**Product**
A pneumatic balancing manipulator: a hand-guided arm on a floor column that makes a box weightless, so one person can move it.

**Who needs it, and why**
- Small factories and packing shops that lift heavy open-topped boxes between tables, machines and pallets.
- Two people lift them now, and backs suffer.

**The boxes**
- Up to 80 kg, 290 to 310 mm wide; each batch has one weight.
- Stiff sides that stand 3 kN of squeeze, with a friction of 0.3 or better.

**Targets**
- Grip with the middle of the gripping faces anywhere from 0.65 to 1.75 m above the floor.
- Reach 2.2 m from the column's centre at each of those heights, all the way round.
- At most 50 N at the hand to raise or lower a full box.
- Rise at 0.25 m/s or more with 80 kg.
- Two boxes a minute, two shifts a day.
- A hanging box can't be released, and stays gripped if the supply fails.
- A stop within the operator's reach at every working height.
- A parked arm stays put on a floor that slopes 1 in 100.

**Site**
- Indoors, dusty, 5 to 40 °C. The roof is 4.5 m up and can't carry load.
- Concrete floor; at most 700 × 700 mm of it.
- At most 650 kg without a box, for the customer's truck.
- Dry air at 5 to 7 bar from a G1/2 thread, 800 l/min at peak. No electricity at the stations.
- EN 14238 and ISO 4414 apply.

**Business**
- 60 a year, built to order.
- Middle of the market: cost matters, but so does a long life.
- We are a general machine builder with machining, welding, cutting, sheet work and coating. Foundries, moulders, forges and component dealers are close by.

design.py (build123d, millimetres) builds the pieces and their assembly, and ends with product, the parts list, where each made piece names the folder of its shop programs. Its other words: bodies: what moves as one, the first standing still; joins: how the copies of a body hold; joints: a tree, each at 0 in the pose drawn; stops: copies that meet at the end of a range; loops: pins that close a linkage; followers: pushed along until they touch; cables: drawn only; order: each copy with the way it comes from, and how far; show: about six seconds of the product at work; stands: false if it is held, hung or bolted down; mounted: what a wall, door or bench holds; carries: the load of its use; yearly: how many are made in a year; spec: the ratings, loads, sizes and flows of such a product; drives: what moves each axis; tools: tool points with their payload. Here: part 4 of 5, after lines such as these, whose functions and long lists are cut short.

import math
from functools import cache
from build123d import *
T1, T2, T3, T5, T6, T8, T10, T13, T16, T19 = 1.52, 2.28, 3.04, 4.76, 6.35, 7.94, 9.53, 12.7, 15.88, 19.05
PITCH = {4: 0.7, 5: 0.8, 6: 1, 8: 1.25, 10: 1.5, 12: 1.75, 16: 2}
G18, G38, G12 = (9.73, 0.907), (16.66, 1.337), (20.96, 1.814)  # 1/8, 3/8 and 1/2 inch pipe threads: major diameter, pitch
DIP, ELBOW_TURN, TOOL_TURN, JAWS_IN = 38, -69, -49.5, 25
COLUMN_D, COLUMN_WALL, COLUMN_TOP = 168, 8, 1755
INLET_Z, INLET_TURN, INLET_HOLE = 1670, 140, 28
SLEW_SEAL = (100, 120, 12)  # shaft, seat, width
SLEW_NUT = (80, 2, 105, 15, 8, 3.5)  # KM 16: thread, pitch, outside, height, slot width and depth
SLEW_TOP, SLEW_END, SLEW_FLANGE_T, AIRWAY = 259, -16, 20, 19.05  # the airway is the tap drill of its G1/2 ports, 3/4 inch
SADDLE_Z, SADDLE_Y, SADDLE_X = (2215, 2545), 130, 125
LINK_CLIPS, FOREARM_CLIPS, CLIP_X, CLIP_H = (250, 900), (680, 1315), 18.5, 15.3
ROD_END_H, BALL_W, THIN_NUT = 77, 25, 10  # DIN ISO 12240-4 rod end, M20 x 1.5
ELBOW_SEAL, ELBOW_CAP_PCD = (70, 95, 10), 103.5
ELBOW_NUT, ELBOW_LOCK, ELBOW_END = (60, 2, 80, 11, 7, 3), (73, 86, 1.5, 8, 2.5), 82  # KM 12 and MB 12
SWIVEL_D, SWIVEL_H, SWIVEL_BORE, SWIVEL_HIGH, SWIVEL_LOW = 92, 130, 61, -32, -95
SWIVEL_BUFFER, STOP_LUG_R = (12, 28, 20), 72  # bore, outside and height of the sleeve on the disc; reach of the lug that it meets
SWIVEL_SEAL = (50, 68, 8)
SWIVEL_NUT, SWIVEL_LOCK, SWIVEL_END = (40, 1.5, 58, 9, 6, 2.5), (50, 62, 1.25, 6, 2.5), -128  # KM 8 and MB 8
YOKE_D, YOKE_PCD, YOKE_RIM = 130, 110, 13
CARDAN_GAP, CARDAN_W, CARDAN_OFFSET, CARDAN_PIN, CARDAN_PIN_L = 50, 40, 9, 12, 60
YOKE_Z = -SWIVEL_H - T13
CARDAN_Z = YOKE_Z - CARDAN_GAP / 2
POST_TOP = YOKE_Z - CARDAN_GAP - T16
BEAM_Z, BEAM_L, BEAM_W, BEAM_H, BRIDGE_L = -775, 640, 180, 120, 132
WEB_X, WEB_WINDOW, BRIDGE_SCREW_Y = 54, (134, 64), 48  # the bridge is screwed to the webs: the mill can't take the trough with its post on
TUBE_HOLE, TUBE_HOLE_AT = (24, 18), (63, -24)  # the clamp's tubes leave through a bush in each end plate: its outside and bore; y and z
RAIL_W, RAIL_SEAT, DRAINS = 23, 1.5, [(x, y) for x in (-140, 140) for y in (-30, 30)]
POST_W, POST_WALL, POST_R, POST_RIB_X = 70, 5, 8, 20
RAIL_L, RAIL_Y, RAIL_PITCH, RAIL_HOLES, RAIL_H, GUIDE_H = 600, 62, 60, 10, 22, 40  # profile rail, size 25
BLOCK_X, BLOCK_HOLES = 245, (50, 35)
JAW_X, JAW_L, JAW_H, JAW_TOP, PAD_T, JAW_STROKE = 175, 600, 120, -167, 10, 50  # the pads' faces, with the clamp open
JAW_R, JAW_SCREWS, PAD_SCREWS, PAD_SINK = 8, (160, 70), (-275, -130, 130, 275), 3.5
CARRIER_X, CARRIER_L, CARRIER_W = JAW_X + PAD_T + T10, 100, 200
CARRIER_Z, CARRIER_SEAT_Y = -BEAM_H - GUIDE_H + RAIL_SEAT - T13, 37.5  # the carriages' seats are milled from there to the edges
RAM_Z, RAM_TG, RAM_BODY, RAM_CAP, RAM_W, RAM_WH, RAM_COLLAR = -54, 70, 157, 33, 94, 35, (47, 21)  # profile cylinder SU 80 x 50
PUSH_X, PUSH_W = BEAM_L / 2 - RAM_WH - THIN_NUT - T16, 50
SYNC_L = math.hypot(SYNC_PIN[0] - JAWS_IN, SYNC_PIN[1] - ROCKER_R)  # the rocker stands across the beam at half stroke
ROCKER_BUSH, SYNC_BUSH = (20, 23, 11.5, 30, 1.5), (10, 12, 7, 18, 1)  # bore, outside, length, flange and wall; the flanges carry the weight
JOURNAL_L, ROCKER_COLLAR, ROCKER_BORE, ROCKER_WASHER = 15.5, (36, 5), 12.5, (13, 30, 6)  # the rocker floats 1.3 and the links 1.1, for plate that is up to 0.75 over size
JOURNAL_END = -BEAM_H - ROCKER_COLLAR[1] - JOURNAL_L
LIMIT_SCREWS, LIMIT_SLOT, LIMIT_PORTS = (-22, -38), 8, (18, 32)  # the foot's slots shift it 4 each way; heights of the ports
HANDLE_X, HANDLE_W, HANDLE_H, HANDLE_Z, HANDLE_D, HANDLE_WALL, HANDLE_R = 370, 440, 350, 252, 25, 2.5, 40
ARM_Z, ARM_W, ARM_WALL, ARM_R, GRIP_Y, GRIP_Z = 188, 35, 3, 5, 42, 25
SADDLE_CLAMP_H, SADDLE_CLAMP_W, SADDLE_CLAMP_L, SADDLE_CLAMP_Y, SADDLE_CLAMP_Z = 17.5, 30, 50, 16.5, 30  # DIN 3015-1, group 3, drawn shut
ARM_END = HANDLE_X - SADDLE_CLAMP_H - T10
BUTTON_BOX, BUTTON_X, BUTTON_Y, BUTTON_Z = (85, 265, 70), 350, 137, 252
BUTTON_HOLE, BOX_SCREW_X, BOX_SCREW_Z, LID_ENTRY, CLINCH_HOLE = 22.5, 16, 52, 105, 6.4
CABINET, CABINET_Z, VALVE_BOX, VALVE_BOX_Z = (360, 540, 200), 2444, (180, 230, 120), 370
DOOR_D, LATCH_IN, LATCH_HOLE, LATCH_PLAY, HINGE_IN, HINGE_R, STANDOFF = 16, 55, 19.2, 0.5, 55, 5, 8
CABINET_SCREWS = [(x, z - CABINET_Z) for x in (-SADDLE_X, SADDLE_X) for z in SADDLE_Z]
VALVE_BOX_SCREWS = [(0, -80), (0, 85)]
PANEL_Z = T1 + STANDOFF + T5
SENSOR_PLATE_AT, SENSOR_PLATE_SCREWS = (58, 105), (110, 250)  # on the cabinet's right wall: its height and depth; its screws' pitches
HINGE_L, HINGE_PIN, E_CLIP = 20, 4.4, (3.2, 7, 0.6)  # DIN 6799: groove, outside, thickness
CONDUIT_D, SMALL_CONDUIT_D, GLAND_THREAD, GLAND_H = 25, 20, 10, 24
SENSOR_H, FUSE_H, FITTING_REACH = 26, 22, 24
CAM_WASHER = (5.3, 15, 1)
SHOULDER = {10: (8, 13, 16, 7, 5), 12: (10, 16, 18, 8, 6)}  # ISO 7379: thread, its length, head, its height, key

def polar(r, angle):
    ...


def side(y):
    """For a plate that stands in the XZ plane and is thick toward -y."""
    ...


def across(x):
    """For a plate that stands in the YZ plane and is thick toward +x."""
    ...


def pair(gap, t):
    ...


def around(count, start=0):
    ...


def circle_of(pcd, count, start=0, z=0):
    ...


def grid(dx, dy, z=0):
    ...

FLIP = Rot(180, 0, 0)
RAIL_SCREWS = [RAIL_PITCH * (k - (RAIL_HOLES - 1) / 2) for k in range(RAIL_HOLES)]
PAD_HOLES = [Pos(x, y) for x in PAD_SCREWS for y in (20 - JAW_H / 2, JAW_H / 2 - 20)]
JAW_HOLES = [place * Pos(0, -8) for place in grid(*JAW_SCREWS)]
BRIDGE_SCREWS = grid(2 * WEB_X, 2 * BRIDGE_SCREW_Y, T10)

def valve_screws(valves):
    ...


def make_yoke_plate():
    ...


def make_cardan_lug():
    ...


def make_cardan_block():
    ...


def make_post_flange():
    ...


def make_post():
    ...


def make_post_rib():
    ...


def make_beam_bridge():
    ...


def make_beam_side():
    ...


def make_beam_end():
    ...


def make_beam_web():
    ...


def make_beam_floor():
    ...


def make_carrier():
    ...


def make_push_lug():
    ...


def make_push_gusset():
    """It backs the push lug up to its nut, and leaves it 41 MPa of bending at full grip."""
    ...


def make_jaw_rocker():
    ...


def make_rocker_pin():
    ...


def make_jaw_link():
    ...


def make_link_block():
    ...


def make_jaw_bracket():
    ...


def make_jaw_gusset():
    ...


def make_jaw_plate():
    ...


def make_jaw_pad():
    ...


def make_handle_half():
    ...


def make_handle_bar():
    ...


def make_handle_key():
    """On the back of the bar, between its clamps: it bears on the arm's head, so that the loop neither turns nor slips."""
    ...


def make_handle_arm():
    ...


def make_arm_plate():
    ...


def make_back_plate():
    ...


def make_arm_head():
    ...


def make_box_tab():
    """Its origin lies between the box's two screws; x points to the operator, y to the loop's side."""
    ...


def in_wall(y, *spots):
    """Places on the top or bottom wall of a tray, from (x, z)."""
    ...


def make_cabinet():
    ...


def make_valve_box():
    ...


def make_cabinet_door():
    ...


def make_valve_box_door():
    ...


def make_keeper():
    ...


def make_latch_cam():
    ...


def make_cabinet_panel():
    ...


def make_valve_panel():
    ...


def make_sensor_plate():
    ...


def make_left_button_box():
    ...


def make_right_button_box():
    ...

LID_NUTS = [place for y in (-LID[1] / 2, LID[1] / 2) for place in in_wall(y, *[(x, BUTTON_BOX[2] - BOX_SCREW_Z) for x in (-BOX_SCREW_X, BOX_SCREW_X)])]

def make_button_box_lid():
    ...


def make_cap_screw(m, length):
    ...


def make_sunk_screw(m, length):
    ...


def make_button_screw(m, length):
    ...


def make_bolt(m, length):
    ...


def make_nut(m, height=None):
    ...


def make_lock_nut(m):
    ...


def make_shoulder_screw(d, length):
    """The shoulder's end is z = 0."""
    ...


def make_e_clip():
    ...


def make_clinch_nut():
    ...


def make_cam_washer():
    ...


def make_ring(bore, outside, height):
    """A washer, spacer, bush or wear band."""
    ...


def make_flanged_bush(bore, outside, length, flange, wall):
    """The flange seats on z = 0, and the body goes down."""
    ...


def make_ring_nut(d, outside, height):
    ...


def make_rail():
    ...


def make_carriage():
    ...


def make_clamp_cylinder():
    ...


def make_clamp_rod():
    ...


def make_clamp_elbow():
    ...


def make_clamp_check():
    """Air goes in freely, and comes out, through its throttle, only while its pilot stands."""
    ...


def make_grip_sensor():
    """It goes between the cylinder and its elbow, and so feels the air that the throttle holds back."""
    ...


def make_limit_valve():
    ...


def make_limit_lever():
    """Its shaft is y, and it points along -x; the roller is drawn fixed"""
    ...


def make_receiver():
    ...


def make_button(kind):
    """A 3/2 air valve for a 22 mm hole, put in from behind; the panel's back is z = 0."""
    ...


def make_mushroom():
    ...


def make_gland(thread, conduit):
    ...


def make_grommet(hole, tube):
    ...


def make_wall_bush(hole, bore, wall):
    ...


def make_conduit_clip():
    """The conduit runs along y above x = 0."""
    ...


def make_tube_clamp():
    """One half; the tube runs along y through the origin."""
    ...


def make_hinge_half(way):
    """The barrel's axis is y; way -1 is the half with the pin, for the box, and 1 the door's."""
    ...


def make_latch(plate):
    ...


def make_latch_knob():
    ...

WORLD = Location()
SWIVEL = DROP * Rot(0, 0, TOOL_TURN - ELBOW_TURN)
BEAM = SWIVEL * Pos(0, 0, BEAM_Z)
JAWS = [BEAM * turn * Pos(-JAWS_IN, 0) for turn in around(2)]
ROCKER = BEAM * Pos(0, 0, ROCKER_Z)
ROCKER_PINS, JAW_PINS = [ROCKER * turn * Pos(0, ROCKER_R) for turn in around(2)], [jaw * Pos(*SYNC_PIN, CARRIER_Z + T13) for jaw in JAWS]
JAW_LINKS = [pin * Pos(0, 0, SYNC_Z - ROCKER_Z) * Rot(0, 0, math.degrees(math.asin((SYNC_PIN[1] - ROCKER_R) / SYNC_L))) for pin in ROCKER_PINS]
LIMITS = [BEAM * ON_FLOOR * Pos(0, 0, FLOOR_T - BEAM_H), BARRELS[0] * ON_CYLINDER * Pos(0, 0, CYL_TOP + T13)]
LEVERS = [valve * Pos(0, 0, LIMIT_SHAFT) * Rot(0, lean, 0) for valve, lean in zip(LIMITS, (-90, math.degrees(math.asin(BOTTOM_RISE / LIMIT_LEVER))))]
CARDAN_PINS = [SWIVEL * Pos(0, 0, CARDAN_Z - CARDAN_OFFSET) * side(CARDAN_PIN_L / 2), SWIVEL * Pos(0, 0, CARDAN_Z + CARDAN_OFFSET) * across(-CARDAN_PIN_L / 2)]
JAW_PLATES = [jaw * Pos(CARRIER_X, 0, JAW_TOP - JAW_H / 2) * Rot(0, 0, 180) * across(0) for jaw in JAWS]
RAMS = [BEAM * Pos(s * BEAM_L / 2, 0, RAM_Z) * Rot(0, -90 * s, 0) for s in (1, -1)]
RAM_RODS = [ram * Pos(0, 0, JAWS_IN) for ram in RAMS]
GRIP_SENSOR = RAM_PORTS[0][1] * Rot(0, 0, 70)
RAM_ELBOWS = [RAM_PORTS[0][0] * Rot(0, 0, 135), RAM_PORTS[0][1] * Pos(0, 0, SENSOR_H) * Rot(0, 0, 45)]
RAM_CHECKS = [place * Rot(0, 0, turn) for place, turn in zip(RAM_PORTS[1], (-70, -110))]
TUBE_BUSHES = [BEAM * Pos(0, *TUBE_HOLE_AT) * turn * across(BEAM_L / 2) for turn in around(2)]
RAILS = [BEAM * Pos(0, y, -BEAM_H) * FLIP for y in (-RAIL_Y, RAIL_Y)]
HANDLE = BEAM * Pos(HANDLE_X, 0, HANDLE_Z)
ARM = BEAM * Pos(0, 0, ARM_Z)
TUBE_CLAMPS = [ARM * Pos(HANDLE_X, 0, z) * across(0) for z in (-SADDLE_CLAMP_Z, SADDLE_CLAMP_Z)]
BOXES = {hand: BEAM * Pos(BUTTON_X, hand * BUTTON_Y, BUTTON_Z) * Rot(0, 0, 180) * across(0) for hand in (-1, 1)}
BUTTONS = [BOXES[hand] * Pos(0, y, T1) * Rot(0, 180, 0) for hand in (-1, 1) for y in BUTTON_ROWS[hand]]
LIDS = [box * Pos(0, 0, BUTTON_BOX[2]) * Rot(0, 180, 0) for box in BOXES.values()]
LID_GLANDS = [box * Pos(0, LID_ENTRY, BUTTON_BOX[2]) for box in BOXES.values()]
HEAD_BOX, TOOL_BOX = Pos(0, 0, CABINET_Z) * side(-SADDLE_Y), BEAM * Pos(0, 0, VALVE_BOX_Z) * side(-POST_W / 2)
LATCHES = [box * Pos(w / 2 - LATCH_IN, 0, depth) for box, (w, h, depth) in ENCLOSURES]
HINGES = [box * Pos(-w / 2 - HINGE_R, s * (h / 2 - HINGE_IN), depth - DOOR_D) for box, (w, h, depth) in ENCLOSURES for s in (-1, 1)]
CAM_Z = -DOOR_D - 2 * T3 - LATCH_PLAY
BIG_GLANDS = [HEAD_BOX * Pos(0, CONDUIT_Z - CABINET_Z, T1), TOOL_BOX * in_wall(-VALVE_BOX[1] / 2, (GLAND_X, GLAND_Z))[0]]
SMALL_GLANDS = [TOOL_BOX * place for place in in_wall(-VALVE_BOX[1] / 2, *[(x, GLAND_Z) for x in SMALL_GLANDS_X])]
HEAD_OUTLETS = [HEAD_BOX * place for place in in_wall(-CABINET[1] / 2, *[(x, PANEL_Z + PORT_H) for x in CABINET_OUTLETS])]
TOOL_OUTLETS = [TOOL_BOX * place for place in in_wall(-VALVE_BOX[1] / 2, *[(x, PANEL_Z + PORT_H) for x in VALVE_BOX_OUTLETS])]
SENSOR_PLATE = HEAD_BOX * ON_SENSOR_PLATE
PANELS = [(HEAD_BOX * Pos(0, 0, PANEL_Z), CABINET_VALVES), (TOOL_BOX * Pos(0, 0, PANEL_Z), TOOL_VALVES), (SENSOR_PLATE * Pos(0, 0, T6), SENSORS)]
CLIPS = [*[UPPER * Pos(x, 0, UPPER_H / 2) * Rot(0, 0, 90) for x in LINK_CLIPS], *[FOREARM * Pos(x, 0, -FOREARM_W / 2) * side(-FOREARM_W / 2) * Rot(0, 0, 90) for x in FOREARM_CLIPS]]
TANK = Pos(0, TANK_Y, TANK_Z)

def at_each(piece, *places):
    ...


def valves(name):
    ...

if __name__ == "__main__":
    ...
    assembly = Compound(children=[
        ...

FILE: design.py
        SWIVEL * Pos(0, 0, YOKE_Z) * make_yoke_plate(),  # Yoke plate-1
        *at_each(make_cap_screw(8, 25), *[SWIVEL * p * FLIP for p in circle_of(YOKE_PCD, 4, z=YOKE_Z)]),  # Yoke screw
        *at_each(make_cardan_lug(), *[SWIVEL * Pos(0, 0, CARDAN_Z) * turn * Pos(0, 0, -CARDAN_OFFSET) * p for turn in (WORLD, Rot(0, 0, 90) * FLIP) for p in pair(CARDAN_W + 0.4, T10)]),  # Cardan lug
        SWIVEL * Pos(0, 0, CARDAN_Z) * make_cardan_block(),  # Cardan block-1
        *at_each(make_shoulder_screw(CARDAN_PIN, CARDAN_PIN_L), *CARDAN_PINS),  # Cardan pin
        *at_each(make_lock_nut(10), *[p * FLIP for p in CARDAN_PINS]),  # Cardan nut
        *at_each(make_bolt(8, 90), *[SWIVEL * p * Rot(0, 0, 30) for p in circle_of(YOKE_PCD, 4, 45, YOKE_Z - CARDAN_GAP + 90)]),  # Trim screw
        *at_each(make_nut(8), *[SWIVEL * p * Rot(0, 0, 30) for p in circle_of(YOKE_PCD, 4, 45, YOKE_RIM - SWIVEL_H)]),  # Trim nut
        SWIVEL * Pos(0, 0, POST_TOP) * make_post_flange(),  # Post flange-1
        BEAM * Pos(0, 0, T10) * make_post(),  # Post-1
        *at_each(make_post_rib(), *[BEAM * Pos(0, 0, T10) * turn * across(x - T8 / 2) for turn in around(2) for x in (-POST_RIB_X, POST_RIB_X)]),  # Post rib
        BEAM * make_beam_bridge(),  # Beam bridge-1
        *at_each(make_sunk_screw(8, 25), *[BEAM * p for p in BRIDGE_SCREWS]),  # Bridge screw
        *at_each(make_beam_side(), *[BEAM * p for p in pair(BEAM_W - 2 * T10, T10)]),  # Beam side
        *at_each(make_beam_end(), BEAM * across(BEAM_L / 2 - T13), BEAM * across(-BEAM_L / 2)),  # Beam end
        *at_each(make_beam_web(), *[BEAM * turn * across(WEB_X - T19 / 2) for turn in around(2)]),  # Beam web
        BEAM * Pos(0, 0, -BEAM_H - RAIL_SEAT) * make_beam_floor(),  # Beam floor-1
        *at_each(make_rail(), *RAILS),  # Rail
        *at_each(make_cap_screw(6, 20), *[rail * Pos(x, 0, RAIL_H - 9) for rail in RAILS for x in RAIL_SCREWS]),  # Rail screw
        *at_each(make_carriage(), *[rail * Pos(x, 0) for x in (BLOCK_X - JAWS_IN, JAWS_IN - BLOCK_X) for rail in RAILS]),  # Carriage
        *at_each(make_carrier(), *[jaw * Pos(0, 0, CARRIER_Z) for jaw in JAWS]),  # Carrier
        *at_each(make_cap_screw(6, 18), *[jaw * Pos(BLOCK_X, y) * p * FLIP for jaw in JAWS for y in (-RAIL_Y, RAIL_Y) for p in grid(*BLOCK_HOLES, CARRIER_Z)]),  # Carrier screw
        *at_each(make_push_lug(), *[jaw * Pos(0, 0, RAM_Z) * across(PUSH_X) for jaw in JAWS]),  # Push lug
        *at_each(make_push_gusset(), *[jaw * Pos(PUSH_X, 0, CARRIER_Z + T13) * side(T10 / 2) for jaw in JAWS]),  # Push gusset
        *at_each(make_link_block(), *JAW_PINS),  # Link block
        ROCKER * make_jaw_rocker(),  # Jaw rocker-1
        ROCKER * Rot(0, 0, 90) * FLIP * make_flanged_bush(*ROCKER_BUSH),  # Rocker bush-1
        BEAM * Pos(0, 0, -BEAM_H) * FLIP * make_rocker_pin(),  # Rocker pin-1
        BEAM * Pos(0, 0, JOURNAL_END) * FLIP * make_ring(*ROCKER_WASHER),  # Rocker washer-1
        BEAM * Pos(0, 0, JOURNAL_END - ROCKER_WASHER[2]) * FLIP * make_cap_screw(12, 40),  # Rocker screw-1
        *at_each(make_jaw_link(), *JAW_LINKS),  # Jaw link
        *at_each(make_flanged_bush(*SYNC_BUSH), *[link * Pos(x, 0) * FLIP for link in JAW_LINKS for x in (0, SYNC_L)]),  # Link bush
        *at_each(make_shoulder_screw(10, 10), *[p * FLIP for p in ROCKER_PINS], *[p * Pos(0, 0, T10) for p in JAW_PINS]),  # Link screw
        LIMITS[0] * make_limit_valve(),  # Empty-jaw valve-1
        LEVERS[0] * make_limit_lever(),  # Empty-jaw lever-1
        *at_each(make_jaw_bracket(), *[p * Pos(0, 0, -T13) for p in JAW_PLATES]),  # Jaw bracket
        *at_each(make_jaw_gusset(), *[jaw * Pos(CARRIER_X + T13, y, CARRIER_Z) * side(T8 / 2) for jaw in JAWS for y in (-RAIL_Y, 0, RAIL_Y)]),  # Jaw gusset
        *at_each(make_jaw_plate(), *JAW_PLATES),  # Jaw plate
        *at_each(make_sunk_screw(8, 20), *[p * Pos(0, 0, T10) * hole for p in JAW_PLATES for hole in JAW_HOLES]),  # Jaw screw
        *at_each(make_jaw_pad(), *[p * Pos(0, 0, T10) for p in JAW_PLATES]),  # Jaw pad
        *at_each(make_sunk_screw(6, 16), *[p * Pos(0, 0, T10 + PAD_T - PAD_SINK) * hole for p in JAW_PLATES for hole in PAD_HOLES]),  # Pad screw
        *at_each(make_clamp_cylinder(), *RAMS),  # Clamp cylinder
        *at_each(make_clamp_rod(), *RAM_RODS),  # Clamp rod
        *at_each(make_nut(20), *[rod * Pos(0, 0, RAM_WH + z) for rod in RAM_RODS for z in (0, THIN_NUT + T16)]),  # Clamp nut
        *at_each(make_cap_screw(10, 25), *[ram * p for ram in RAMS for p in grid(RAM_TG, RAM_TG, T13)]),  # Cylinder screw
        *at_each(make_clamp_elbow(), *RAM_ELBOWS),  # Clamp elbow
        *at_each(make_clamp_check(), *RAM_CHECKS),  # Clamp check
        GRIP_SENSOR * make_grip_sensor(),  # Grip sensor-1
        *at_each(make_wall_bush(*TUBE_HOLE, T13), *TUBE_BUSHES),  # Beam bush
        ARM * across(POST_W / 2) * make_arm_plate(),  # Arm plate-1
        ARM * across(-POST_W / 2 - T10) * make_back_plate(),  # Back plate-1
        *at_each(make_cap_screw(8, 90), *[ARM * across(POST_W / 2 + T10) * p for p in grid(2 * GRIP_Y, 2 * GRIP_Z)]),  # Arm screw
        ARM * across(POST_W / 2 + T10) * make_handle_arm(),  # Handle arm-1
        ARM * across(ARM_END) * make_arm_head(),  # Arm head-1
        *at_each(make_tube_clamp(), *[p * turn for turn in (Rot(0, 180, 0), WORLD) for p in TUBE_CLAMPS]),  # Tube clamp
        *at_each(make_cap_screw(6, 45), *[p * Pos(x, 0, SADDLE_CLAMP_H) for p in TUBE_CLAMPS for x in (-SADDLE_CLAMP_Y, SADDLE_CLAMP_Y)]),  # Tube clamp screw
        *at_each(make_handle_half(), *[HANDLE * across(0) * turn for turn in around(2, 180)]),  # Handle half
        HANDLE * Rot(0, 90, 0) * make_handle_bar(),  # Handle bar-1
        ARM * across(HANDLE_X - HANDLE_D / 2 - T5) * make_handle_key(),  # Handle key-1
        *at_each(make_box_tab(), *[BEAM * Pos(BUTTON_X - BOX_SCREW_Z, hand * BUTTON_Y, BUTTON_Z) * turn * Pos(0, 0, z) for hand, turn in ((-1, FLIP), (1, WORLD)) for z in (BUTTON_BOX[1] / 2, -BUTTON_BOX[1] / 2 - T5)]),  # Box tab
        BOXES[-1] * make_left_button_box(),  # Left button box-1
        BOXES[1] * make_right_button_box(),  # Right button box-1
        *at_each(make_button_box_lid(), *LIDS),  # Button box lid
        *at_each(make_clinch_nut(), *[lid * p * Pos(0, 0, -T2) * FLIP for lid in LIDS for p in LID_NUTS]),  # Lid nut
        *at_each(make_button_screw(5, 12), *[box * p for s in (1, -1) for box in BOXES.values() for p in in_wall(s * (BUTTON_BOX[1] / 2 + T5), (-BOX_SCREW_X, BOX_SCREW_Z), (BOX_SCREW_X, BOX_SCREW_Z))]),  # Box screw
        BUTTONS[0] * make_button("stop"),  # Stop valve-1
        BUTTONS[0] * Pos(0, 0, 13) * make_mushroom(),  # Stop mushroom-1
        *at_each(make_button("toggle"), BUTTONS[1], BUTTONS[3]),  # Toggle valve
        *at_each(make_button("push"), BUTTONS[2], BUTTONS[5]),  # Red button
        BUTTONS[4] * make_button("push"),  # Green button-1
        *at_each(make_ring_nut(22, 29, 8), *[p * Pos(0, 0, T1) for p in BUTTONS]),  # Bezel
        *at_each(make_gland(25, SMALL_CONDUIT_D), *LID_GLANDS, *SMALL_GLANDS),  # Small gland
        *at_each(make_ring_nut(25, 32, 5), *[p * Pos(0, 0, -t - 5) for glands, t in ((LID_GLANDS, T2), (SMALL_GLANDS, T1)) for p in glands]),  # Small gland nut
        HEAD_BOX * make_cabinet(),  # Cabinet-1
        TOOL_BOX * make_valve_box(),  # Valve box-1
        HEAD_BOX * Pos(0, 0, CABINET[2]) * FLIP * make_cabinet_door(),  # Cabinet door-1
        TOOL_BOX * Pos(0, 0, VALVE_BOX[2]) * FLIP * make_valve_box_door(),  # Valve box door-1
        *at_each(make_hinge_half(-1), *HINGES),  # Hinge pin
        *at_each(make_hinge_half(1), *HINGES),  # Hinge socket
        *at_each(make_e_clip(), *[p * Rot(-90, 0, 0) * Pos(0, 0, HINGE_L + 0.35) for p in HINGES]),  # Hinge clip
        *at_each(make_keeper(), *[p * Pos(LATCH_IN - T1, 0, -DOOR_D - T3) for p in LATCHES]),  # Keeper
        LATCHES[0] * make_latch(80),  # Cabinet latch-1
        LATCHES[1] * make_latch(28),  # Box latch-1
        LATCHES[0] * make_latch_knob(),  # Cabinet knob-1
        LATCHES[1] * make_latch_knob(),  # Box knob-1
        *at_each(make_ring_nut(19, 26, 4), *[p * Pos(0, 0, -T1 - 4) for p in LATCHES]),  # Latch nut
        *at_each(make_latch_cam(), *[p * Pos(0, 0, CAM_Z) for p in LATCHES]),  # Latch cam
        *at_each(make_cam_washer(), *[p * Pos(0, 0, CAM_Z) * FLIP for p in LATCHES]),  # Cam washer
        *at_each(make_button_screw(5, 8), *[p * Pos(0, 0, CAM_Z - CAM_WASHER[2]) * FLIP for p in LATCHES]),  # Cam screw
        HEAD_BOX * Pos(0, 0, T1 + STANDOFF) * make_cabinet_panel(),  # Cabinet panel-1
        TOOL_BOX * Pos(0, 0, T1 + STANDOFF) * make_valve_panel(),  # Valve panel-1
        *at_each(make_ring(8.4, 16, STANDOFF), *[box * Pos(x, y, T1) for box, spots in ((HEAD_BOX, CABINET_SCREWS), (TOOL_BOX, VALVE_BOX_SCREWS)) for x, y in spots]),  # Panel spacer
        *at_each(make_cap_screw(8, 25), *[HEAD_BOX * Pos(x, y, PANEL_Z) for x, y in CABINET_SCREWS]),  # Cabinet screw
        *at_each(make_cap_screw(5, 20), *[TOOL_BOX * Pos(x, y, PANEL_Z) for x, y in VALVE_BOX_SCREWS]),  # Valve box screw
        *valves("Filter regulator"),  # Filter regulator
        *valves("Air manifold"),  # Air manifold
        *valves("Lowering valve"),  # Lowering valve
        *valves("Relay regulator"),  # Relay regulator
        *valves("Lift throttle"),  # Lift throttle
        *valves("Precision regulator"),  # Precision regulator
        *valves("Pilot valve"),  # Pilot valve
        *valves("Clamp valve"),  # Clamp valve
        *valves("Logic block"),  # Logic block
        SENSOR_PLATE * make_sensor_plate(),  # Sensor plate-1
        *at_each(make_button_screw(5, 8), *[SENSOR_PLATE * p * FLIP for p in grid(*SENSOR_PLATE_SCREWS, -T1)]),  # Sensor plate screw
        *valves("Supply sensor"),  # Supply sensor
        *valves("Dump valve"),  # Dump valve
        *at_each(make_cap_screw(4, 8), *[panel * Pos(0, 0, 3) * p for panel, kinds in PANELS for p in valve_screws(kinds)], *[valve * Pos(x, 0, 3) for valve in LIMITS for x in LIMIT_SCREWS]),  # Valve screw
        *at_each(make_gland(32, CONDUIT_D), *BIG_GLANDS),  # Gland
        *at_each(make_ring_nut(32, 40, 6), *[p * Pos(0, 0, -T1 - 6) for p in BIG_GLANDS]),  # Gland nut
        *at_each(make_grommet(18, 14), *HEAD_OUTLETS),  # Cabinet grommet
        *at_each(make_grommet(12, 8), *TOOL_OUTLETS),  # Box grommet
        TANK * make_receiver(),  # Receiver-1
        *at_each(make_cap_screw(8, 20), *[Location((x, SADDLE_Y + 5, z), (-90, 0, 0)) for x in (-SADDLE_X, SADDLE_X) for z in SADDLE_Z]),  # Receiver screw
        *at_each(make_conduit_clip(), *CLIPS),  # Conduit clip
        *at_each(make_button_screw(4, 6), *[p * Pos(CLIP_X, 0, 2) for p in CLIPS]),  # Clip screw
    ])


# ---------------------------------------------------------------- the product

def run(name, first, last=None):
    return [f"{name}-{k}" for k in (range(first, last + 1) if last else range(1, first + 1))]


def pivots(first, last):
    """What turns with a link at its end pivots."""
    return [copy for name in ("Pivot bearing", "Pivot washer", "Pivot shim") for copy in run(name, first, last)]


BODIES = {
    "column": ["Base plate-1", *run("Anchor stud", 8), *run("Anchor washer", 8), *run("Anchor nut", 8), "Column tube-1", "Column neck-1", *run("Base gusset", 4), "Column flange-1", *run("Flange rib", 4),
        "Slew housing-1", "Slew flange-1", *run("Slew rib", 4), *run("Flange screw", 8), *run("Flange nut", 8), "Slew disc-1", "Slew cap-1", *run("Slew cap screw", 8), "Slew seal-1",
        "Slew top cup-1", "Slew bottom cup-1", "Grease nipple-1", "Rotary union-1", "Inlet valve-1", "Inlet grommet-1", "Hand hole cover-1", *run("Cover screw", 2)],
    "head": [*run("Flange screw", 9, 16), *run("Flange nut", 9, 16), "Slew top cone-1", "Slew bottom cone-1", "Slew spindle-1", "Slew tab washer-1", "Slew nut-1", "Union rotor-1",
        "Hand hole cover-2", *run("Cover screw", 3, 4), "Feed fitting-1", "Mast foot-1", *run("Mast screw", 8), "Mast tube-1", "Mast bush-1", "Conduit bush-1", *run("Head flange", 2), *run("Fork dowel", 2),
        *run("Foot lug", 2), *run("Rear bracket", 2), *run("Saddle", 4), "Brake bracket-1", *run("Fork side", 2), "Fork top-1", *run("Fork screw", 4), *run("Fork web", 2),
        *run("Levelling bar", 2), *run("Levelling lug", 4), *run("Levelling bolt", 4), *run("Levelling nut", 4), *run("Pivot needles", 2), *run("Pivot needles", 5, 6), *run("Fork pin", 2),
        *run("Eye pin", 2), *run("End washer", 2), *run("End washer", 7, 8), *run("Small end washer", 4), *run("Pin screw", 2), *run("Pin screw", 7, 8), *run("Pin screw", 13, 16),
        "Brake-1", *run("Brake screw", 2), "Cabinet-1", *run("Hinge pin", 2), *run("Hinge clip", 2), "Keeper-1", "Cabinet panel-1", *run("Panel spacer", 4), *run("Cabinet screw", 4), "Filter regulator-1",
        "Air manifold-1", "Lowering valve-1", "Relay regulator-1", "Lift throttle-1", *run("Precision regulator", 2), "Pilot valve-1", *run("Valve screw", 16), "Gland-1", "Gland nut-1",
        "Sensor plate-1", *run("Sensor plate screw", 4), "Supply sensor-1", "Dump valve-1", *run("Valve screw", 23, 26), *run("Cabinet grommet", 7), "Receiver-1", *run("Receiver screw", 4)],
    "forearm": ["Brake bracket-2", *run("Elbow cone", 2), "Elbow spindle-1", "Elbow tab washer-1", "Elbow nut-1", "Elbow disc-1", *run("Elbow disc screw", 4), "Stop post-1", "Elbow buffer-1",
        "Forearm tube-1", *run("Forearm cap", 2), "Forearm pad-1", *run("Pad rib", 4), *run("Pad bolt", 6), "Keel-1", "Drop tube-1", "Swivel spindle-1", "Stop lug-1", *run("Swivel cone", 2),
        "Swivel tab washer-1", "Swivel nut-1", "Brake-3", *run("Brake screw", 5, 6), *run("Conduit clip", 3, 4), *run("Clip screw", 3, 4)],
    "upper link": ["Upper link-1", *run("Tail plate", 2), "Link boss-1", *run("End boss", 2), *run("Grease nipple", 4, 5), *pivots(1, 4), *run("Needle cup", 2), *run("Thrust washer", 2), "Eye pin-3",
        *run("Small end washer", 7, 8), *run("Pin screw", 19, 20), *run("Short spacer", 2), "Rod end ball-2", *run("Conduit clip", 2), *run("Clip screw", 2)],
    "lower link": ["Lower link-1", "Link boss-2", *run("End boss", 3, 4), *run("Grease nipple", 6, 7), *pivots(5, 8), *run("Needle cup", 3, 4), *run("Thrust washer", 3, 4)],
    "cross plates": [*run("Needle cage", 4), *run("Cross plate", 2), *run("Cross pin", 2), "Rod pin-1", *run("End washer", 3, 4), *run("End washer", 9, 10),
        *run("Small end washer", 5, 6), *run("Pin screw", 3, 4), *run("Pin screw", 9, 10), *run("Pin screw", 17, 18), *run("Long spacer", 2), "Rod end ball-1"],
    "elbow head": [*run("Pivot needles", 3, 4), *run("Pivot needles", 7, 8), *run("Elbow pin", 2), *run("End washer", 5, 6), *run("End washer", 11, 12), *run("Pin screw", 5, 6),
        *run("Pin screw", 11, 12), *run("Elbow cheek", 2), "Elbow front-1", "Elbow housing-1", "Elbow cap-1", *run("Elbow cap screw", 4), *run("Elbow cup", 2), "Elbow seal-1", "Grease nipple-2",
        "Brake-2", *run("Brake screw", 3, 4)],
    "front barrel": ["Cylinder base-1", *run("Cylinder ear", 2), "Foot boss-1", *run("Foot bush", 2), "Bottom plug-1", "Top plug-1", *run("Plug ring", 2), *run("Lift bumper", 2), "Rod bush-1", "Rod seal-1",
        "Barrel-1", "Cylinder top-1", *run("Tie rod", 4), *run("Tie nut", 8), "Blocking valve-1", "Exhaust fuse-1", "Silencer-1", "Set-down sensor-1", "Port plug-1",
        "Bottom valve-1", *run("Valve screw", 29, 30)],
    "rear barrel": ["Cylinder base-2", *run("Cylinder ear", 3, 4), "Foot boss-2", *run("Foot bush", 3, 4), "Bottom plug-2", "Top plug-2", *run("Plug ring", 3, 4), *run("Lift bumper", 3, 4), "Rod bush-2",
        "Rod seal-2", "Barrel-2", "Cylinder top-2", *run("Tie rod", 5, 8), *run("Tie nut", 9, 16), "Blocking valve-2", "Exhaust fuse-2", "Silencer-2", "Set-down sensor-2", "Port plug-2"],
    "front rod": ["Piston-1", "Piston seal-1", "Wear band-1", "Piston rod-1", "Piston nut-1", "Rod nut-1", "Rod end-1"],
    "rear rod": ["Piston-2", "Piston seal-2", "Wear band-2", "Piston rod-2", "Piston nut-2", "Rod nut-2", "Rod end-2"],
    "tool": ["Stop peg-1", "Swivel buffer-1", *run("Swivel cup", 2), "Swivel seal-1", "Swivel housing-1", "Grease nipple-3", "Swivel disc-1", *run("Swivel disc screw", 6), "Yoke plate-1", *run("Yoke screw", 4),
        *run("Cardan lug", 4), "Cardan block-1", *run("Cardan pin", 2), *run("Cardan nut", 2), *run("Trim screw", 4), *run("Trim nut", 4), "Post flange-1", "Post-1", *run("Post rib", 4), "Beam bridge-1",
        *run("Beam side", 2), *run("Beam end", 2), *run("Beam web", 2), "Beam floor-1", *run("Rail", 2), *run("Rail screw", 20), *run("Clamp cylinder", 2), *run("Cylinder screw", 8),
        *run("Bridge screw", 4), *run("Clamp elbow", 2), *run("Clamp check", 2), "Grip sensor-1", *run("Beam bush", 2), "Rocker pin-1", "Rocker washer-1", "Rocker screw-1",
        "Empty-jaw valve-1", *run("Valve screw", 27, 28),
        "Arm plate-1", "Back plate-1", *run("Arm screw", 4), "Handle arm-1", "Arm head-1", *run("Tube clamp", 4), *run("Tube clamp screw", 4), *run("Handle half", 2),
        "Handle bar-1", "Handle key-1", *run("Box tab", 4), "Left button box-1", "Right button box-1", *run("Button box lid", 2), *run("Lid nut", 8), *run("Box screw", 8), "Stop valve-1",
        "Stop mushroom-1", *run("Toggle valve", 2), *run("Red button", 2), "Green button-1", *run("Bezel", 6), *run("Small gland", 4), *run("Small gland nut", 4), "Valve box-1",
        *run("Hinge pin", 3, 4), *run("Hinge clip", 3, 4), "Keeper-2", "Valve panel-1", *run("Panel spacer", 5, 6), *run("Valve box screw", 2), "Precision regulator-3", "Clamp valve-1", "Logic block-1",
        *run("Valve screw", 17, 22), "Gland-2", "Gland nut-2", *run("Box grommet", 6)],
    "slew pad": ["Brake piston-1"],
    "elbow pad": ["Brake piston-2"],
    "swivel pad": ["Brake piston-3"],
    "near jaw": [*run("Carriage", 2), "Carrier-1", *run("Carrier screw", 8), "Push lug-1", "Push gusset-1", "Link block-1", "Link screw-3", "Jaw bracket-1", *run("Jaw gusset", 3), "Jaw plate-1",
        *run("Jaw screw", 4), "Jaw pad-1", *run("Pad screw", 8), "Clamp rod-1", *run("Clamp nut", 2)],
    "far jaw": [*run("Carriage", 3, 4), "Carrier-2", *run("Carrier screw", 9, 16), "Push lug-2", "Push gusset-2", "Link block-2", "Link screw-4", "Jaw bracket-2", *run("Jaw gusset", 4, 6), "Jaw plate-2",
        *run("Jaw screw", 5, 8), "Jaw pad-2", *run("Pad screw", 9, 16), "Clamp rod-2", *run("Clamp nut", 3, 4)],
    "rocker": ["Jaw rocker-1", "Rocker bush-1", *run("Link screw", 2)],
    "near link": ["Jaw link-1", *run("Link bush", 2)],
    "far link": ["Jaw link-2", *run("Link bush", 3, 4)],
    "empty-jaw lever": ["Empty-jaw lever-1"],
    "bottom lever": ["Bottom lever-1"],
    "cabinet door": ["Cabinet door-1", *run("Hinge socket", 2), "Cabinet latch-1", "Latch nut-1"],
    "box door": ["Valve box door-1", *run("Hinge socket", 3, 4), "Box latch-1", "Latch nut-2"],
    "cabinet knob": ["Cabinet knob-1", "Latch cam-1", "Cam washer-1", "Cam screw-1"],
    "box knob": ["Box knob-1", "Latch cam-2", "Cam washer-2", "Cam screw-2"],
}


def every(*names):
    return sorted((copy for copies in BODIES.values() for copy in copies if copy.rpartition("-")[0] in names), key=lambda copy: int(copy.rpartition("-")[2]))


def made(material, finish, *names):
    return {name: {"folder": name.lower().replace(" ", "_"), "material": material, "finish": finish} for name in names}


def bought(what, *names, **more):
    return {name: {"bought": what, **more} for name in names}


def thread(male, d, pitch, z0, z1, place=WORLD):
    start, end = ([round(v, 3) for v in (place * Pos(0, 0, z)).position] for z in (z0, z1))
    return {"male": male, "d": d, "pitch": pitch, "from": start, "to": end}


YELLOW, GREY, S235, S355, ALLOY, ALUMINIUM = "#e3a112 paint", "#c3c7ca paint", "mild steel S235", "structural steel S355", "alloy steel 42CrMo4", "aluminium 6061-T6"
BEARING, BLACK, NBR = dict(material="bearing steel 100Cr6", finish="ground steel"), dict(material="PA6", finish="black plastic"), dict(material="rubber NBR", finish="black rubber")
BRASS, ALLOY_UNIT, ZINC = dict(material="brass", finish="nickel"), dict(material="aluminium", finish="anodised aluminium"), dict(material="steel", finish="zinc steel")
BRAKE_UNIT, RAM_UNIT = "disc brake caliper, spring-applied with 1000 N, air-released at 4 bar, 63 bore", "profile air cylinder SU 80 x 50, 80 bore, 50 stroke, double-acting, 3016 N at 6 bar"
RAIL_UNIT, ROD_END_UNIT = "profile rail and carriage 25, long, 600 long, 32.7 kN", "female rod end M20 x 1.5, right-hand, bore 20, 42.5 kN"
UNION_UNIT, NEEDLE_UNIT = "rotary air union G1/2, one passage, 10 bar", "drawn cup needle bearing HK2520-2RS, 25 x 32 x 20, sealed and greased for life"
PIVOT_UNIT, LIMIT_UNIT = "machined ring needle bearing RNA 6906, 35 x 47 x 30, 82 kN static", "roller-lever 3/2 air limit valve, normally open, switches at 10 of 70 degrees, spring return, slotted foot, 4 mm push-in ports"
COMPOSITE = dict(material="mild steel strip with sintered bronze and PTFE lining", finish="tin-plated steel")
BRONZE, URETHANE = dict(material="phosphor bronze", finish="bronze"), dict(material="TPU", finish="#d9a126 plastic")

PIECES = {
    **made(S235, YELLOW, "Base plate", "Column tube", "Base gusset", "Column flange", "Flange rib", "Slew flange", "Slew rib", "Mast tube", "Head flange", "Saddle",
           "Brake bracket", "Fork top", "Fork web", "Levelling lug", "End washer", "Small end washer", "Cylinder base", "Cylinder top", "Elbow front", "Elbow disc", "Forearm cap",
           "Pad rib", "Yoke plate", "Post flange", "Post", "Post rib", "Beam bridge", "Beam side", "Beam end", "Beam web", "Beam floor", "Carrier", "Jaw bracket", "Jaw gusset",
           "Jaw plate", "Handle half", "Handle bar", "Handle arm", "Arm plate", "Back plate", "Arm head", "Box tab"),
    **made(S355, YELLOW, "Column neck", "Slew housing", "Foot lug", "Rear bracket", "Fork side", "Levelling bar", "Upper link", "Lower link", "Tail plate", "Link boss", "End boss", "Cross plate",
           "Cylinder ear", "Foot boss", "Elbow cheek", "Elbow housing", "Forearm tube", "Forearm pad", "Keel", "Drop tube", "Swivel spindle", "Swivel housing", "Cardan lug",
           "Mast foot", "Stop post", "Stop lug", "Push lug", "Push gusset", "Link block", "Handle key"),
    **made(S235, "zinc steel", "Slew disc", "Swivel disc", "Long spacer", "Short spacer", "Cardan block", "Latch cam", "Cabinet panel", "Valve panel", "Sensor plate", "Jaw rocker", "Jaw link"),
    **made(S235, "blackened steel", "Slew cap", "Elbow cap"),
    **made(ALLOY, "blackened steel", "Slew spindle", "Elbow spindle", "Rocker pin"),
    **made(ALLOY, "ground steel", "Rod pin", "Eye pin"), **made("bearing steel 100Cr6", "ground steel", "Fork pin", "Cross pin", "Elbow pin"),
    **made("steel C45", "chrome", "Piston rod"),
    **made(ALUMINIUM, "anodised aluminium", "Bottom plug", "Top plug", "Piston", "Barrel"),
    **made("steel DC01", GREY, "Cabinet", "Cabinet door", "Valve box", "Valve box door", "Keeper"),
    **made("steel DC01", YELLOW, "Left button box", "Right button box", "Button box lid", "Hand hole cover"),
    **made("rubber NBR", "black rubber", "Jaw pad", "Lift bumper"),
    **bought("ROD M16x60", "Anchor stud"), **bought("ISO7089 M16", "Anchor washer"), **bought("ISO4032 M16", "Anchor nut"),  # bonded anchors, 125 deep; their ends in the floor are left off
    **bought("ISO4762 M12x55", "Flange screw", finish="zinc steel"), **bought("ISO4762 M12x40", "Rocker screw"), **bought("ISO4762 M12x35", "Mast screw"), **bought("ISO7040 M12", "Flange nut"),
    **bought("ISO4762 M10x25", "Pad bolt", "Cylinder screw"), **bought("ISO4017 M10x70", "Levelling bolt"),
    **bought("ISO4032 M10", "Levelling nut", "Tie nut"), **bought("ROD M10x560", "Tie rod", finish="blackened steel"), **bought("ISO4035 M20x1.5", "Rod nut", "Clamp nut"),
    **bought("ISO4032 M20x1.5", "Piston nut"), **bought("CLINCH M5", "Lid nut"), **bought("large washer ISO7093 M5, 15 x 1", "Cam washer", **ZINC),
    **bought("ISO4017 M8x90", "Trim screw"), **bought("ISO4762 M8x90", "Arm screw", finish="blackened steel"), **bought("ISO4032 M8", "Trim nut"),
    **bought("ISO4762 M8x30", "Fork screw", finish="zinc steel"), **bought("ISO4762 M8x25", "Yoke screw", "Cabinet screw"), **bought("ISO4762 M8x20", "Brake screw", "Receiver screw"),
    **bought("ISO7380 M8x20", "Pin screw", finish="zinc steel"), **bought("ISO10642 M8x20", "Jaw screw"), **bought("ISO10642 M8x25", "Bridge screw", finish="zinc steel"),
    **bought("thick washer DIN 7349, 13 x 30 x 6", "Rocker washer", **ZINC),
    **bought("ISO4762 M6x45", "Tube clamp screw"), **bought("ISO10642 M6x35", "Slew cap screw"), **bought("ISO4762 M6x20", "Rail screw"), **bought("ISO4762 M6x18", "Carrier screw"),
    **bought("ISO10642 M6x20", "Elbow disc screw"), **bought("ISO10642 M6x16", "Pad screw"), **bought("ISO7380 M6x10", "Cover screw"),
    **bought("ISO10642 M5x16", "Swivel disc screw"), **bought("ISO4762 M5x20", "Valve box screw"), **bought("ISO7380 M5x8", "Cam screw", "Sensor plate screw"), **bought("ISO7380 M5x12", "Box screw"),
    **bought("ISO4762 M4x10", "Elbow cap screw"), **bought("ISO4762 M4x8", "Valve screw"), **bought("ISO7380 M4x6", "Clip screw"),
    **bought("ISO2338 10x30", "Fork dowel"), **bought("ISO7040 M10", "Cardan nut"), **bought("DIN6799 3.2", "Hinge clip"),
    **{name: {"bought": f"shoulder screw {d} x {length}, M{SHOULDER[d][0]}, ISO 7379, 12.9", "material": "steel", "finish": "blackened steel",
              "threads": [thread(True, SHOULDER[d][0], PITCH[SHOULDER[d][0]], 0, -SHOULDER[d][1])]}
       for name, d, length in (("Cardan pin", CARDAN_PIN, CARDAN_PIN_L), ("Stop peg", *SWIVEL_BUFFER[::2]), ("Link screw", 10, 10))},
    **bought("grease nipple M6, DIN 71412 A, straight", "Grease nipple", **ZINC, grams=3.1, threads=[thread(True, 6, 1, -5.5, 0)]),
    **bought("polyurethane buffer sleeve 40 x 70 x 40, 90 Shore A", "Elbow buffer", **URETHANE), **bought("polyurethane buffer sleeve 12 x 28 x 20, 90 Shore A", "Swivel buffer", **URETHANE),
    **bought("taper roller bearing 32018, 90 x 140 x 32", "Slew top cup", "Slew top cone", **BEARING),
    **bought("taper roller bearing 32016, 80 x 125 x 29", "Slew bottom cup", "Slew bottom cone", **BEARING),
    **bought("taper roller bearing 32012, 60 x 95 x 23", "Elbow cup", "Elbow cone", **BEARING),
    **bought("taper roller bearing 32008, 40 x 68 x 19", "Swivel cup", "Swivel cone", **BEARING),
    **bought(NEEDLE_UNIT, "Needle cup", "Needle cage", **BEARING), **bought(PIVOT_UNIT, "Pivot bearing", "Pivot needles", **BEARING),
    **{name: {"bought": f"bearing lock nut KM {d // 5}, M{d} x {pitch}", **ZINC, "threads": [thread(False, d, pitch, 0, high)]}
       for name, (d, pitch, _, high, *_) in (("Slew nut", SLEW_NUT), ("Elbow nut", ELBOW_NUT), ("Swivel nut", SWIVEL_NUT))},
    # each nut sets its bearings' preload, and its tab washer, keyed to the spindle, locks it
    **bought("tab washer MB 16", "Slew tab washer", **ZINC), **bought("tab washer MB 12", "Elbow tab washer", **ZINC), **bought("tab washer MB 8", "Swivel tab washer", **ZINC),
    **{name: {"bought": "radial shaft seal {} x {} x {}, NBR".format(*size), **NBR} for name, size in (("Slew seal", SLEW_SEAL), ("Elbow seal", ELBOW_SEAL), ("Swivel seal", SWIVEL_SEAL))},
    **bought("U-cup rod seal 30 x 40 x 7, low friction, greased, NBR", "Rod seal", **NBR), **bought("ORING 119x3.5", "Plug ring", **NBR), **bought("U-cup piston seal 125 x 113 x 6.5, low friction, greased, NBR", "Piston seal", **NBR),
    **bought("PTFE guide tape 9.8 x 1.5, cut to length", "Wear band", material="PTFE", finish="brown plastic", flexible=True),
    **bought("bronze thrust washer 25 x 42 x 2", "Thrust washer", **BRONZE), **bought("bronze thrust washer 35 x 62 x 2", "Pivot washer", **BRONZE), **bought("pin shim 35 x 62 x 1", "Pivot shim", **ZINC),

    **bought("wrapped bush 20 x 23 x 20, PTFE-lined", "Foot bush", **BRONZE), **bought("wrapped bush 30 x 34 x 20, PTFE-lined", "Rod bush", **BRONZE),
    **bought("flanged composite bush 20 x 23 x 11.5, flange 30", "Rocker bush", **COMPOSITE, grams=12.02), **bought("flanged composite bush 10 x 12 x 7, flange 18", "Link bush", **COMPOSITE, grams=2.87),
    **bought(ROD_END_UNIT, "Rod end", **ZINC, grams=286, threads=[thread(False, 20, 1.5, -ROD_END_H, 33 - ROD_END_H)]), **bought(ROD_END_UNIT, "Rod end ball", **BEARING, grams=94),
    **bought(RAIL_UNIT, "Rail", **BEARING, grams=1926),
    **bought(RAIL_UNIT, "Carriage", material="bearing steel 100Cr6", finish="blackened steel", grams=690, threads=[thread(False, 6, 1, 0, -8, p) for p in grid(*BLOCK_HOLES, GUIDE_H)]),
    **bought(RAM_UNIT, "Clamp cylinder", **ALLOY_UNIT, grams=2300, threads=[*[thread(False, 10, 1.5, 0, -16, p) for p in grid(RAM_TG, RAM_TG)],
             *[thread(False, *G38, 0, -10, Location((0, RAM_W / 2, z), (-90, 0, 0))) for z in (-RAM_CAP / 2, RAM_CAP / 2 - RAM_BODY)]]),
    **bought(RAM_UNIT, "Clamp rod", material="steel C45", finish="chrome", grams=940, threads=[thread(True, 20, 1.5, RAM_WH, RAM_WH + 40)]),
    **bought(BRAKE_UNIT, "Brake", **ALLOY_UNIT, grams=1500), **bought(BRAKE_UNIT, "Brake piston", material="steel", finish="blackened steel", grams=400),
    **bought(UNION_UNIT, "Rotary union", **BRASS, threads=[thread(False, *G12, 0, -14, Pos(0, 0, INLET_Z - COLUMN_TOP - SLEW_END) * across(24))]),
    **bought(UNION_UNIT, "Union rotor", **ZINC, threads=[thread(True, *G12, 0, 12)]),
    **bought("lockable 3/2 shut-off ball valve G1/2 that exhausts its outlet, with long nipple, 10 bar", "Inlet valve", **BRASS, threads=[thread(True, *G12, 28 - COLUMN_D / 2, 12 - COLUMN_D / 2)]),
    **bought("push-in fitting G1/2, 12 mm tube, 10 bar", "Feed fitting", **BRASS, threads=[thread(True, *G12, 0, -8)]),
    **bought("air-piloted blocking fitting R3/8, 2/2 normally closed, with hose-burst shut-off and manual bleed, 12 mm tube, 10 bar", "Blocking valve", **BRASS, threads=[thread(True, *G38, 0, -8)]),
    **bought("push-in elbow G3/8 with flow control, 8 mm tube and a 4 mm branch, 10 bar", "Clamp elbow", **BRASS, threads=[thread(True, *G38, 0, -8)]),
    **bought("pilot-operated check fitting G3/8 with flow control and bleed screw, 8 mm tube, 10 bar", "Clamp check", **BRASS, threads=[thread(True, *G38, 0, -8)]),
    **bought("pressure-decay sensor fitting G3/8, air output, open below 0.5 bar", "Grip sensor", **BRASS, threads=[thread(True, *G38, 0, -8), thread(False, *G38, SENSOR_H, SENSOR_H - 9)]),
    **bought("pressure threshold sensor fitting R1/8, air output, adjustable, set to open below 2.4 bar", "Set-down sensor", **BRASS, threads=[thread(True, *G18, 0, -8)]),
    **bought("excess-flow valve R3/8, shuts at 120 l/min, resets through its bleed", "Exhaust fuse", **BRASS, threads=[thread(True, *G38, 0, -8), thread(False, *G38, FUSE_H, FUSE_H - 9)]),
    **bought("socket pipe plug R1/8, DIN 906", "Port plug", **BRASS, threads=[thread(True, *G18, 0, -8)]),
    **bought("sintered silencer R3/8", "Silencer", material="sintered bronze", finish="brass", threads=[thread(True, *G38, 0, -8)]),
    **bought("air receiver 18 litres, 10 bar, with gauge, safety valve and drain cock", "Receiver", material="steel", finish="#3c3e44 paint", grams=9500),
    **bought("filter regulator 40 micron with gauge, and two taps ahead of its check valve, 10 bar", "Filter regulator", **ALLOY_UNIT, grams=650),
    **bought("air manifold, one inlet and five outlets", "Air manifold", **ALLOY_UNIT), **bought("lockable needle valve, 12 mm tube, set to 700 l/min", "Lift throttle", **ALLOY_UNIT),
    **bought("air-piloted 3/2 valve, 15 mm bore, normally open, twin outlets and exhaust throttle", "Lowering valve", **ALLOY_UNIT),
    **bought("pilot-operated relieving regulator 1:1, 15 mm bore, 4000 l/min", "Relay regulator", **ALLOY_UNIT), **bought("precision regulator 0.1 to 8 bar", "Precision regulator", **ALLOY_UNIT),
    **bought("air-piloted 3/2 selector valve, bistable", "Pilot valve", **ALLOY_UNIT),
    **bought("air-piloted 5/2 valve, bistable, twin outlets, gauge port on its closing side", "Clamp valve", **ALLOY_UNIT),
    **bought("3/2 pressure sequence valve, adjustable, set to open above 4.4 bar, three outlets", "Supply sensor", **ALLOY_UNIT),
    **bought("air-piloted 2/2 dump valve with silencer, normally open, shut above 2 bar", "Dump valve", **ALLOY_UNIT),
    **bought("air logic block: two two-hand elements, two pressure thresholds, two timers, AND, NOT and memory elements", "Logic block", **ALLOY_UNIT),
    **bought(LIMIT_UNIT, "Empty-jaw valve", "Bottom valve", **ALLOY_UNIT), **bought(LIMIT_UNIT, "Empty-jaw lever", "Bottom lever", **ZINC),
    **{name: {"bought": f"3/2 air valve for a 22 mm hole, {kind}", "material": "PA6", "finish": finish, "threads": [thread(True, 22, 1, 0, 10)]} for name, kind, finish in (
        ("Toggle valve", "toggle", "chrome"), ("Red button", "red push button", "#b3202a plastic"), ("Green button", "green push button", "#1f7a4d plastic"))},
    **bought("3/2 air valve for a 22 mm hole, latching stop", "Stop valve", **BLACK, threads=[thread(True, 22, 1, 0, 10), thread(True, 10, 1, 13, 24)]),
    **bought("mushroom head 38", "Stop mushroom", material="PA6", finish="#c8202a plastic", threads=[thread(False, 10, 1, 0, 11)]),
    **bought("bezel nut M22 x 1", "Bezel", material="PA6", finish="white plastic", threads=[thread(False, 22, 1, 0, 8)]),
    **bought("conduit gland M25, for 20 mm conduit", "Small gland", **BLACK, threads=[thread(True, 25, 1.5, 0, -10)]),
    **bought("gland locknut M25 x 1.5", "Small gland nut", **BLACK, threads=[thread(False, 25, 1.5, 0, 5)]),
    **bought("conduit gland M32, for 25 mm conduit", "Gland", **BLACK, threads=[thread(True, 32, 1.5, 0, -10)]),
    **bought("gland locknut M32 x 1.5", "Gland nut", **BLACK, threads=[thread(False, 32, 1.5, 0, 6)]),
    **bought("rubber grommet 18 x 14 x 1.5", "Cabinet grommet", **NBR, flexible=True), **bought("rubber grommet 12 x 8 x 1.5", "Box grommet", **NBR, flexible=True),
    **bought("rubber sleeve grommet 29 x 20 x 11", "Inlet grommet", **NBR), **bought("push-in cable bush 40 x 34, nylon", "Conduit bush", **BLACK),
    **bought("push-in cable bush 24 x 18, nylon", "Mast bush", "Beam bush", **BLACK), **bought("conduit clip 25, nylon", "Conduit clip", **BLACK), **bought("aluminium spacer 8.4 x 16 x 8", "Panel spacer", **ALLOY_UNIT),
    **bought("tube clamp half DIN 3015-1, group 3, 25 mm, aluminium", "Tube clamp", **ALLOY_UNIT),
    **bought("weld-on hinge 9 x 40, half with grooved pin", "Hinge pin", material="steel", finish=GREY), **bought("weld-on hinge 9 x 40, socket half", "Hinge socket", material="steel", finish=GREY),
    **bought("quarter-turn latch with long plate", "Cabinet latch", material="zinc", finish="chrome", threads=[thread(True, 19, 1, 0, -DOOR_D)]),
    **bought("quarter-turn latch with long plate", "Cabinet knob", material="zinc", finish="chrome", threads=[thread(False, 5, 0.8, CAM_Z, CAM_Z + T3 + 8)]),
    **bought("quarter-turn latch, round", "Box latch", **BLACK, threads=[thread(True, 19, 1, 0, -DOOR_D)]),
    **bought("quarter-turn latch, round", "Box knob", **BLACK, threads=[thread(False, 5, 0.8, CAM_Z, CAM_Z + T3 + 8)]),
    **bought("panel nut M19 x 1", "Latch nut", **ZINC, threads=[thread(False, 19, 1, 0, 4)]),
}


def point(frame, x=0, y=0, z=0):
    return [round(v, 3) for v in (frame * Pos(x, y, z)).position]


def heading(frame, x, y, z):
    return [round(v, 6) for v in ((frame * Pos(x, y, z)).position - frame.position).normalized()]


def joined(how, base, *others):
    return [[other, base, how] for other in others]


def in_pairs(how, firsts, seconds):
    return [[a, b, how] for a, b in zip(firsts, seconds)]


def both(how, firsts, seconds):
    return [[a, b, how] for a in firsts for b in seconds]


# Welds are MAG fillets, but a full-penetration butt in the column, and TIG on the handle and the enclosures; cut edges are broken
# before painting. Screws that have no lock nut go in with medium thread locker, pipe threads with sealant; bearings and cylinders
# are greased as they are built, and the three housings and four end bosses again through their nipples.
# The four trim screws hold the cardan rigid once the clamp hangs level, and the levelling bolts the fork's lower pin: neither is a joint here
JOINS = [
    *joined("weld", "Column tube-1", "Base plate-1", "Column neck-1", *every("Base gusset")), *joined("weld", "Column neck-1", "Column flange-1", *every("Flange rib")),
    *joined("weld", "Base plate-1", *every("Base gusset")), *joined("weld", "Column flange-1", *every("Flange rib")),
    *joined("weld", "Slew housing-1", "Slew flange-1", *every("Slew rib")), *joined("weld", "Slew flange-1", *every("Slew rib")),
    *joined("press", "Slew housing-1", "Slew top cup-1", "Slew bottom cup-1"), ["Slew seal-1", "Slew cap-1", "press"],
    *joined("weld", "Mast tube-1", "Mast foot-1", "Head flange-1", *every("Rear bracket", "Saddle")), *joined("weld", "Mast foot-1", *every("Foot lug"), "Brake bracket-1"),
    *joined("press", "Mast tube-1", "Mast bush-1", "Conduit bush-1"), *joined("press", "Inlet grommet-1", "Column neck-1", "Inlet valve-1"),
    *joined("weld", "Head flange-2", *every("Fork side", "Fork web")), *both("weld", every("Fork web"), every("Fork side")), *joined("press", "Head flange-1", *every("Fork dowel")),
    *joined("weld", "Fork side-1", *run("Levelling lug", 2)), *joined("weld", "Fork side-2", *run("Levelling lug", 3, 4)),
    *joined("weld", "Upper link-1", *every("Tail plate"), "Link boss-1", *run("End boss", 2)), *joined("weld", "End boss-1", *every("Tail plate")),
    *joined("weld", "Lower link-1", "Link boss-2", *run("End boss", 3, 4)),
    *[[ring, every(boss)[k // 2], "press"] for name, boss in (("Needle cup", "Link boss"), ("Pivot bearing", "End boss")) for k, ring in enumerate(every(name))],
    *in_pairs("glue", every("Lift bumper"), ["Bottom plug-1", "Top plug-1", "Bottom plug-2", "Top plug-2"]),
    *[join for k in (1, 2) for join in (
        *both("weld", run("Cylinder ear", 2 * k - 1, 2 * k), [f"Cylinder base-{k}", f"Foot boss-{k}"]), *joined("press", f"Foot boss-{k}", *run("Foot bush", 2 * k - 1, 2 * k)),
        [f"Rod bush-{k}", f"Top plug-{k}", "press"], [f"Rod seal-{k}", f"Top plug-{k}", "snap"], [f"Piston seal-{k}", f"Piston-{k}", "snap"], [f"Piston-{k}", f"Piston rod-{k}", "glue"],
        *joined("weld", f"Carrier-{k}", f"Push lug-{k}", f"Push gusset-{k}", f"Link block-{k}", f"Jaw bracket-{k}"), [f"Push gusset-{k}", f"Push lug-{k}", "weld"],
        *joined("press", f"Jaw link-{k}", *run("Link bush", 2 * k - 1, 2 * k)),
        *both("weld", run("Jaw gusset", 3 * k - 2, 3 * k), [f"Carrier-{k}", f"Jaw bracket-{k}"]), [f"Jaw pad-{k}", f"Jaw plate-{k}", "glue"],
        *joined("weld", f"Handle half-{k}", "Handle bar-1", *run("Box tab", 2 * k - 1, 2 * k)), *joined("press", f"Button box lid-{k}", *run("Lid nut", 4 * k - 3, 4 * k)))],
    *both("weld", every("Elbow cheek"), ["Elbow housing-1", "Elbow front-1"]), *joined("press", "Elbow housing-1", *every("Elbow cup"), "Elbow seal-1"),
    *joined("weld", "Forearm tube-1", *every("Forearm cap", "Forearm pad", "Pad rib", "Keel", "Drop tube", "Stop post")), *joined("weld", "Forearm pad-1", *every("Pad rib")),
    ["Elbow buffer-1", "Stop post-1", "glue"], ["Stop lug-1", "Swivel spindle-1", "weld"], ["Rocker bush-1", "Jaw rocker-1", "press"], *in_pairs("snap", every("Hinge clip"), every("Hinge pin")),
    *joined("weld", "Drop tube-1", "Keel-1", "Swivel spindle-1", "Brake bracket-2"), *joined("press", "Swivel housing-1", *every("Swivel cup"), "Swivel seal-1"),
    *joined("weld", "Yoke plate-1", *run("Cardan lug", 2)), *joined("weld", "Post flange-1", *run("Cardan lug", 3, 4), "Post-1"),
    *joined("weld", "Beam bridge-1", "Post-1", *every("Post rib")), *joined("weld", "Post-1", *every("Post rib")), *in_pairs("press", every("Beam bush"), every("Beam end")),
    *joined("weld", "Beam floor-1", *every("Beam side", "Beam end", "Beam web")), *both("weld", every("Beam end", "Beam web"), every("Beam side")),
    *joined("weld", "Handle arm-1", "Arm plate-1", "Arm head-1"), ["Handle half-1", "Handle half-2", "weld"], ["Handle key-1", "Handle bar-1", "weld"], *joined("clamp", "Handle bar-1", *every("Tube clamp")),
    *joined("clamp", "Post-1", "Arm plate-1", "Back plate-1"),
    *joined("weld", "Cabinet-1", *run("Hinge pin", 2), "Keeper-1"), *joined("weld", "Valve box-1", *run("Hinge pin", 3, 4), "Keeper-2"),
    *joined("weld", "Cabinet door-1", *run("Hinge socket", 2)), *joined("weld", "Valve box door-1", *run("Hinge socket", 3, 4)),
    *joined("snap", "Cabinet-1", *every("Cabinet grommet")), *joined("snap", "Valve box-1", *every("Box grommet")),
]

X, Y, Z, NX, NY, NZ = (1, 0, 0), (0, 1, 0), (0, 0, 1), (-1, 0, 0), (0, -1, 0), (0, 0, -1)


def put(copies, way=None, travel=30, frame=WORLD):
    step = {"put": [copies] if isinstance(copies, str) else list(copies)}
    return {**step, "from": heading(frame, *way), "travel": travel} if way else step


def put_along(copies, frame, *moves):
    return {**put(copies), "path": [[round(v, 3) for v in (frame * Pos(move)).position - frame.position] for move in moves]}


def singly(copies, frames, travel=30, way=Z):
    return [put(copy, way, travel, frame) for copy, frame in zip(copies, frames)]


def sideways(copies, turns, rise, frame=WORLD):
    """Fasteners under something wider: each comes in from the side, then along its hole."""
    return [put_along(copy, frame, (0, 0, rise), (*polar(120, turn), 0)) for copy, turn in zip(copies, turns)]


def fitted(copies, how):
    return {**put(copies), "in_place": how}


def group(name, *steps):
    return {"group": name, "steps": list(steps)}
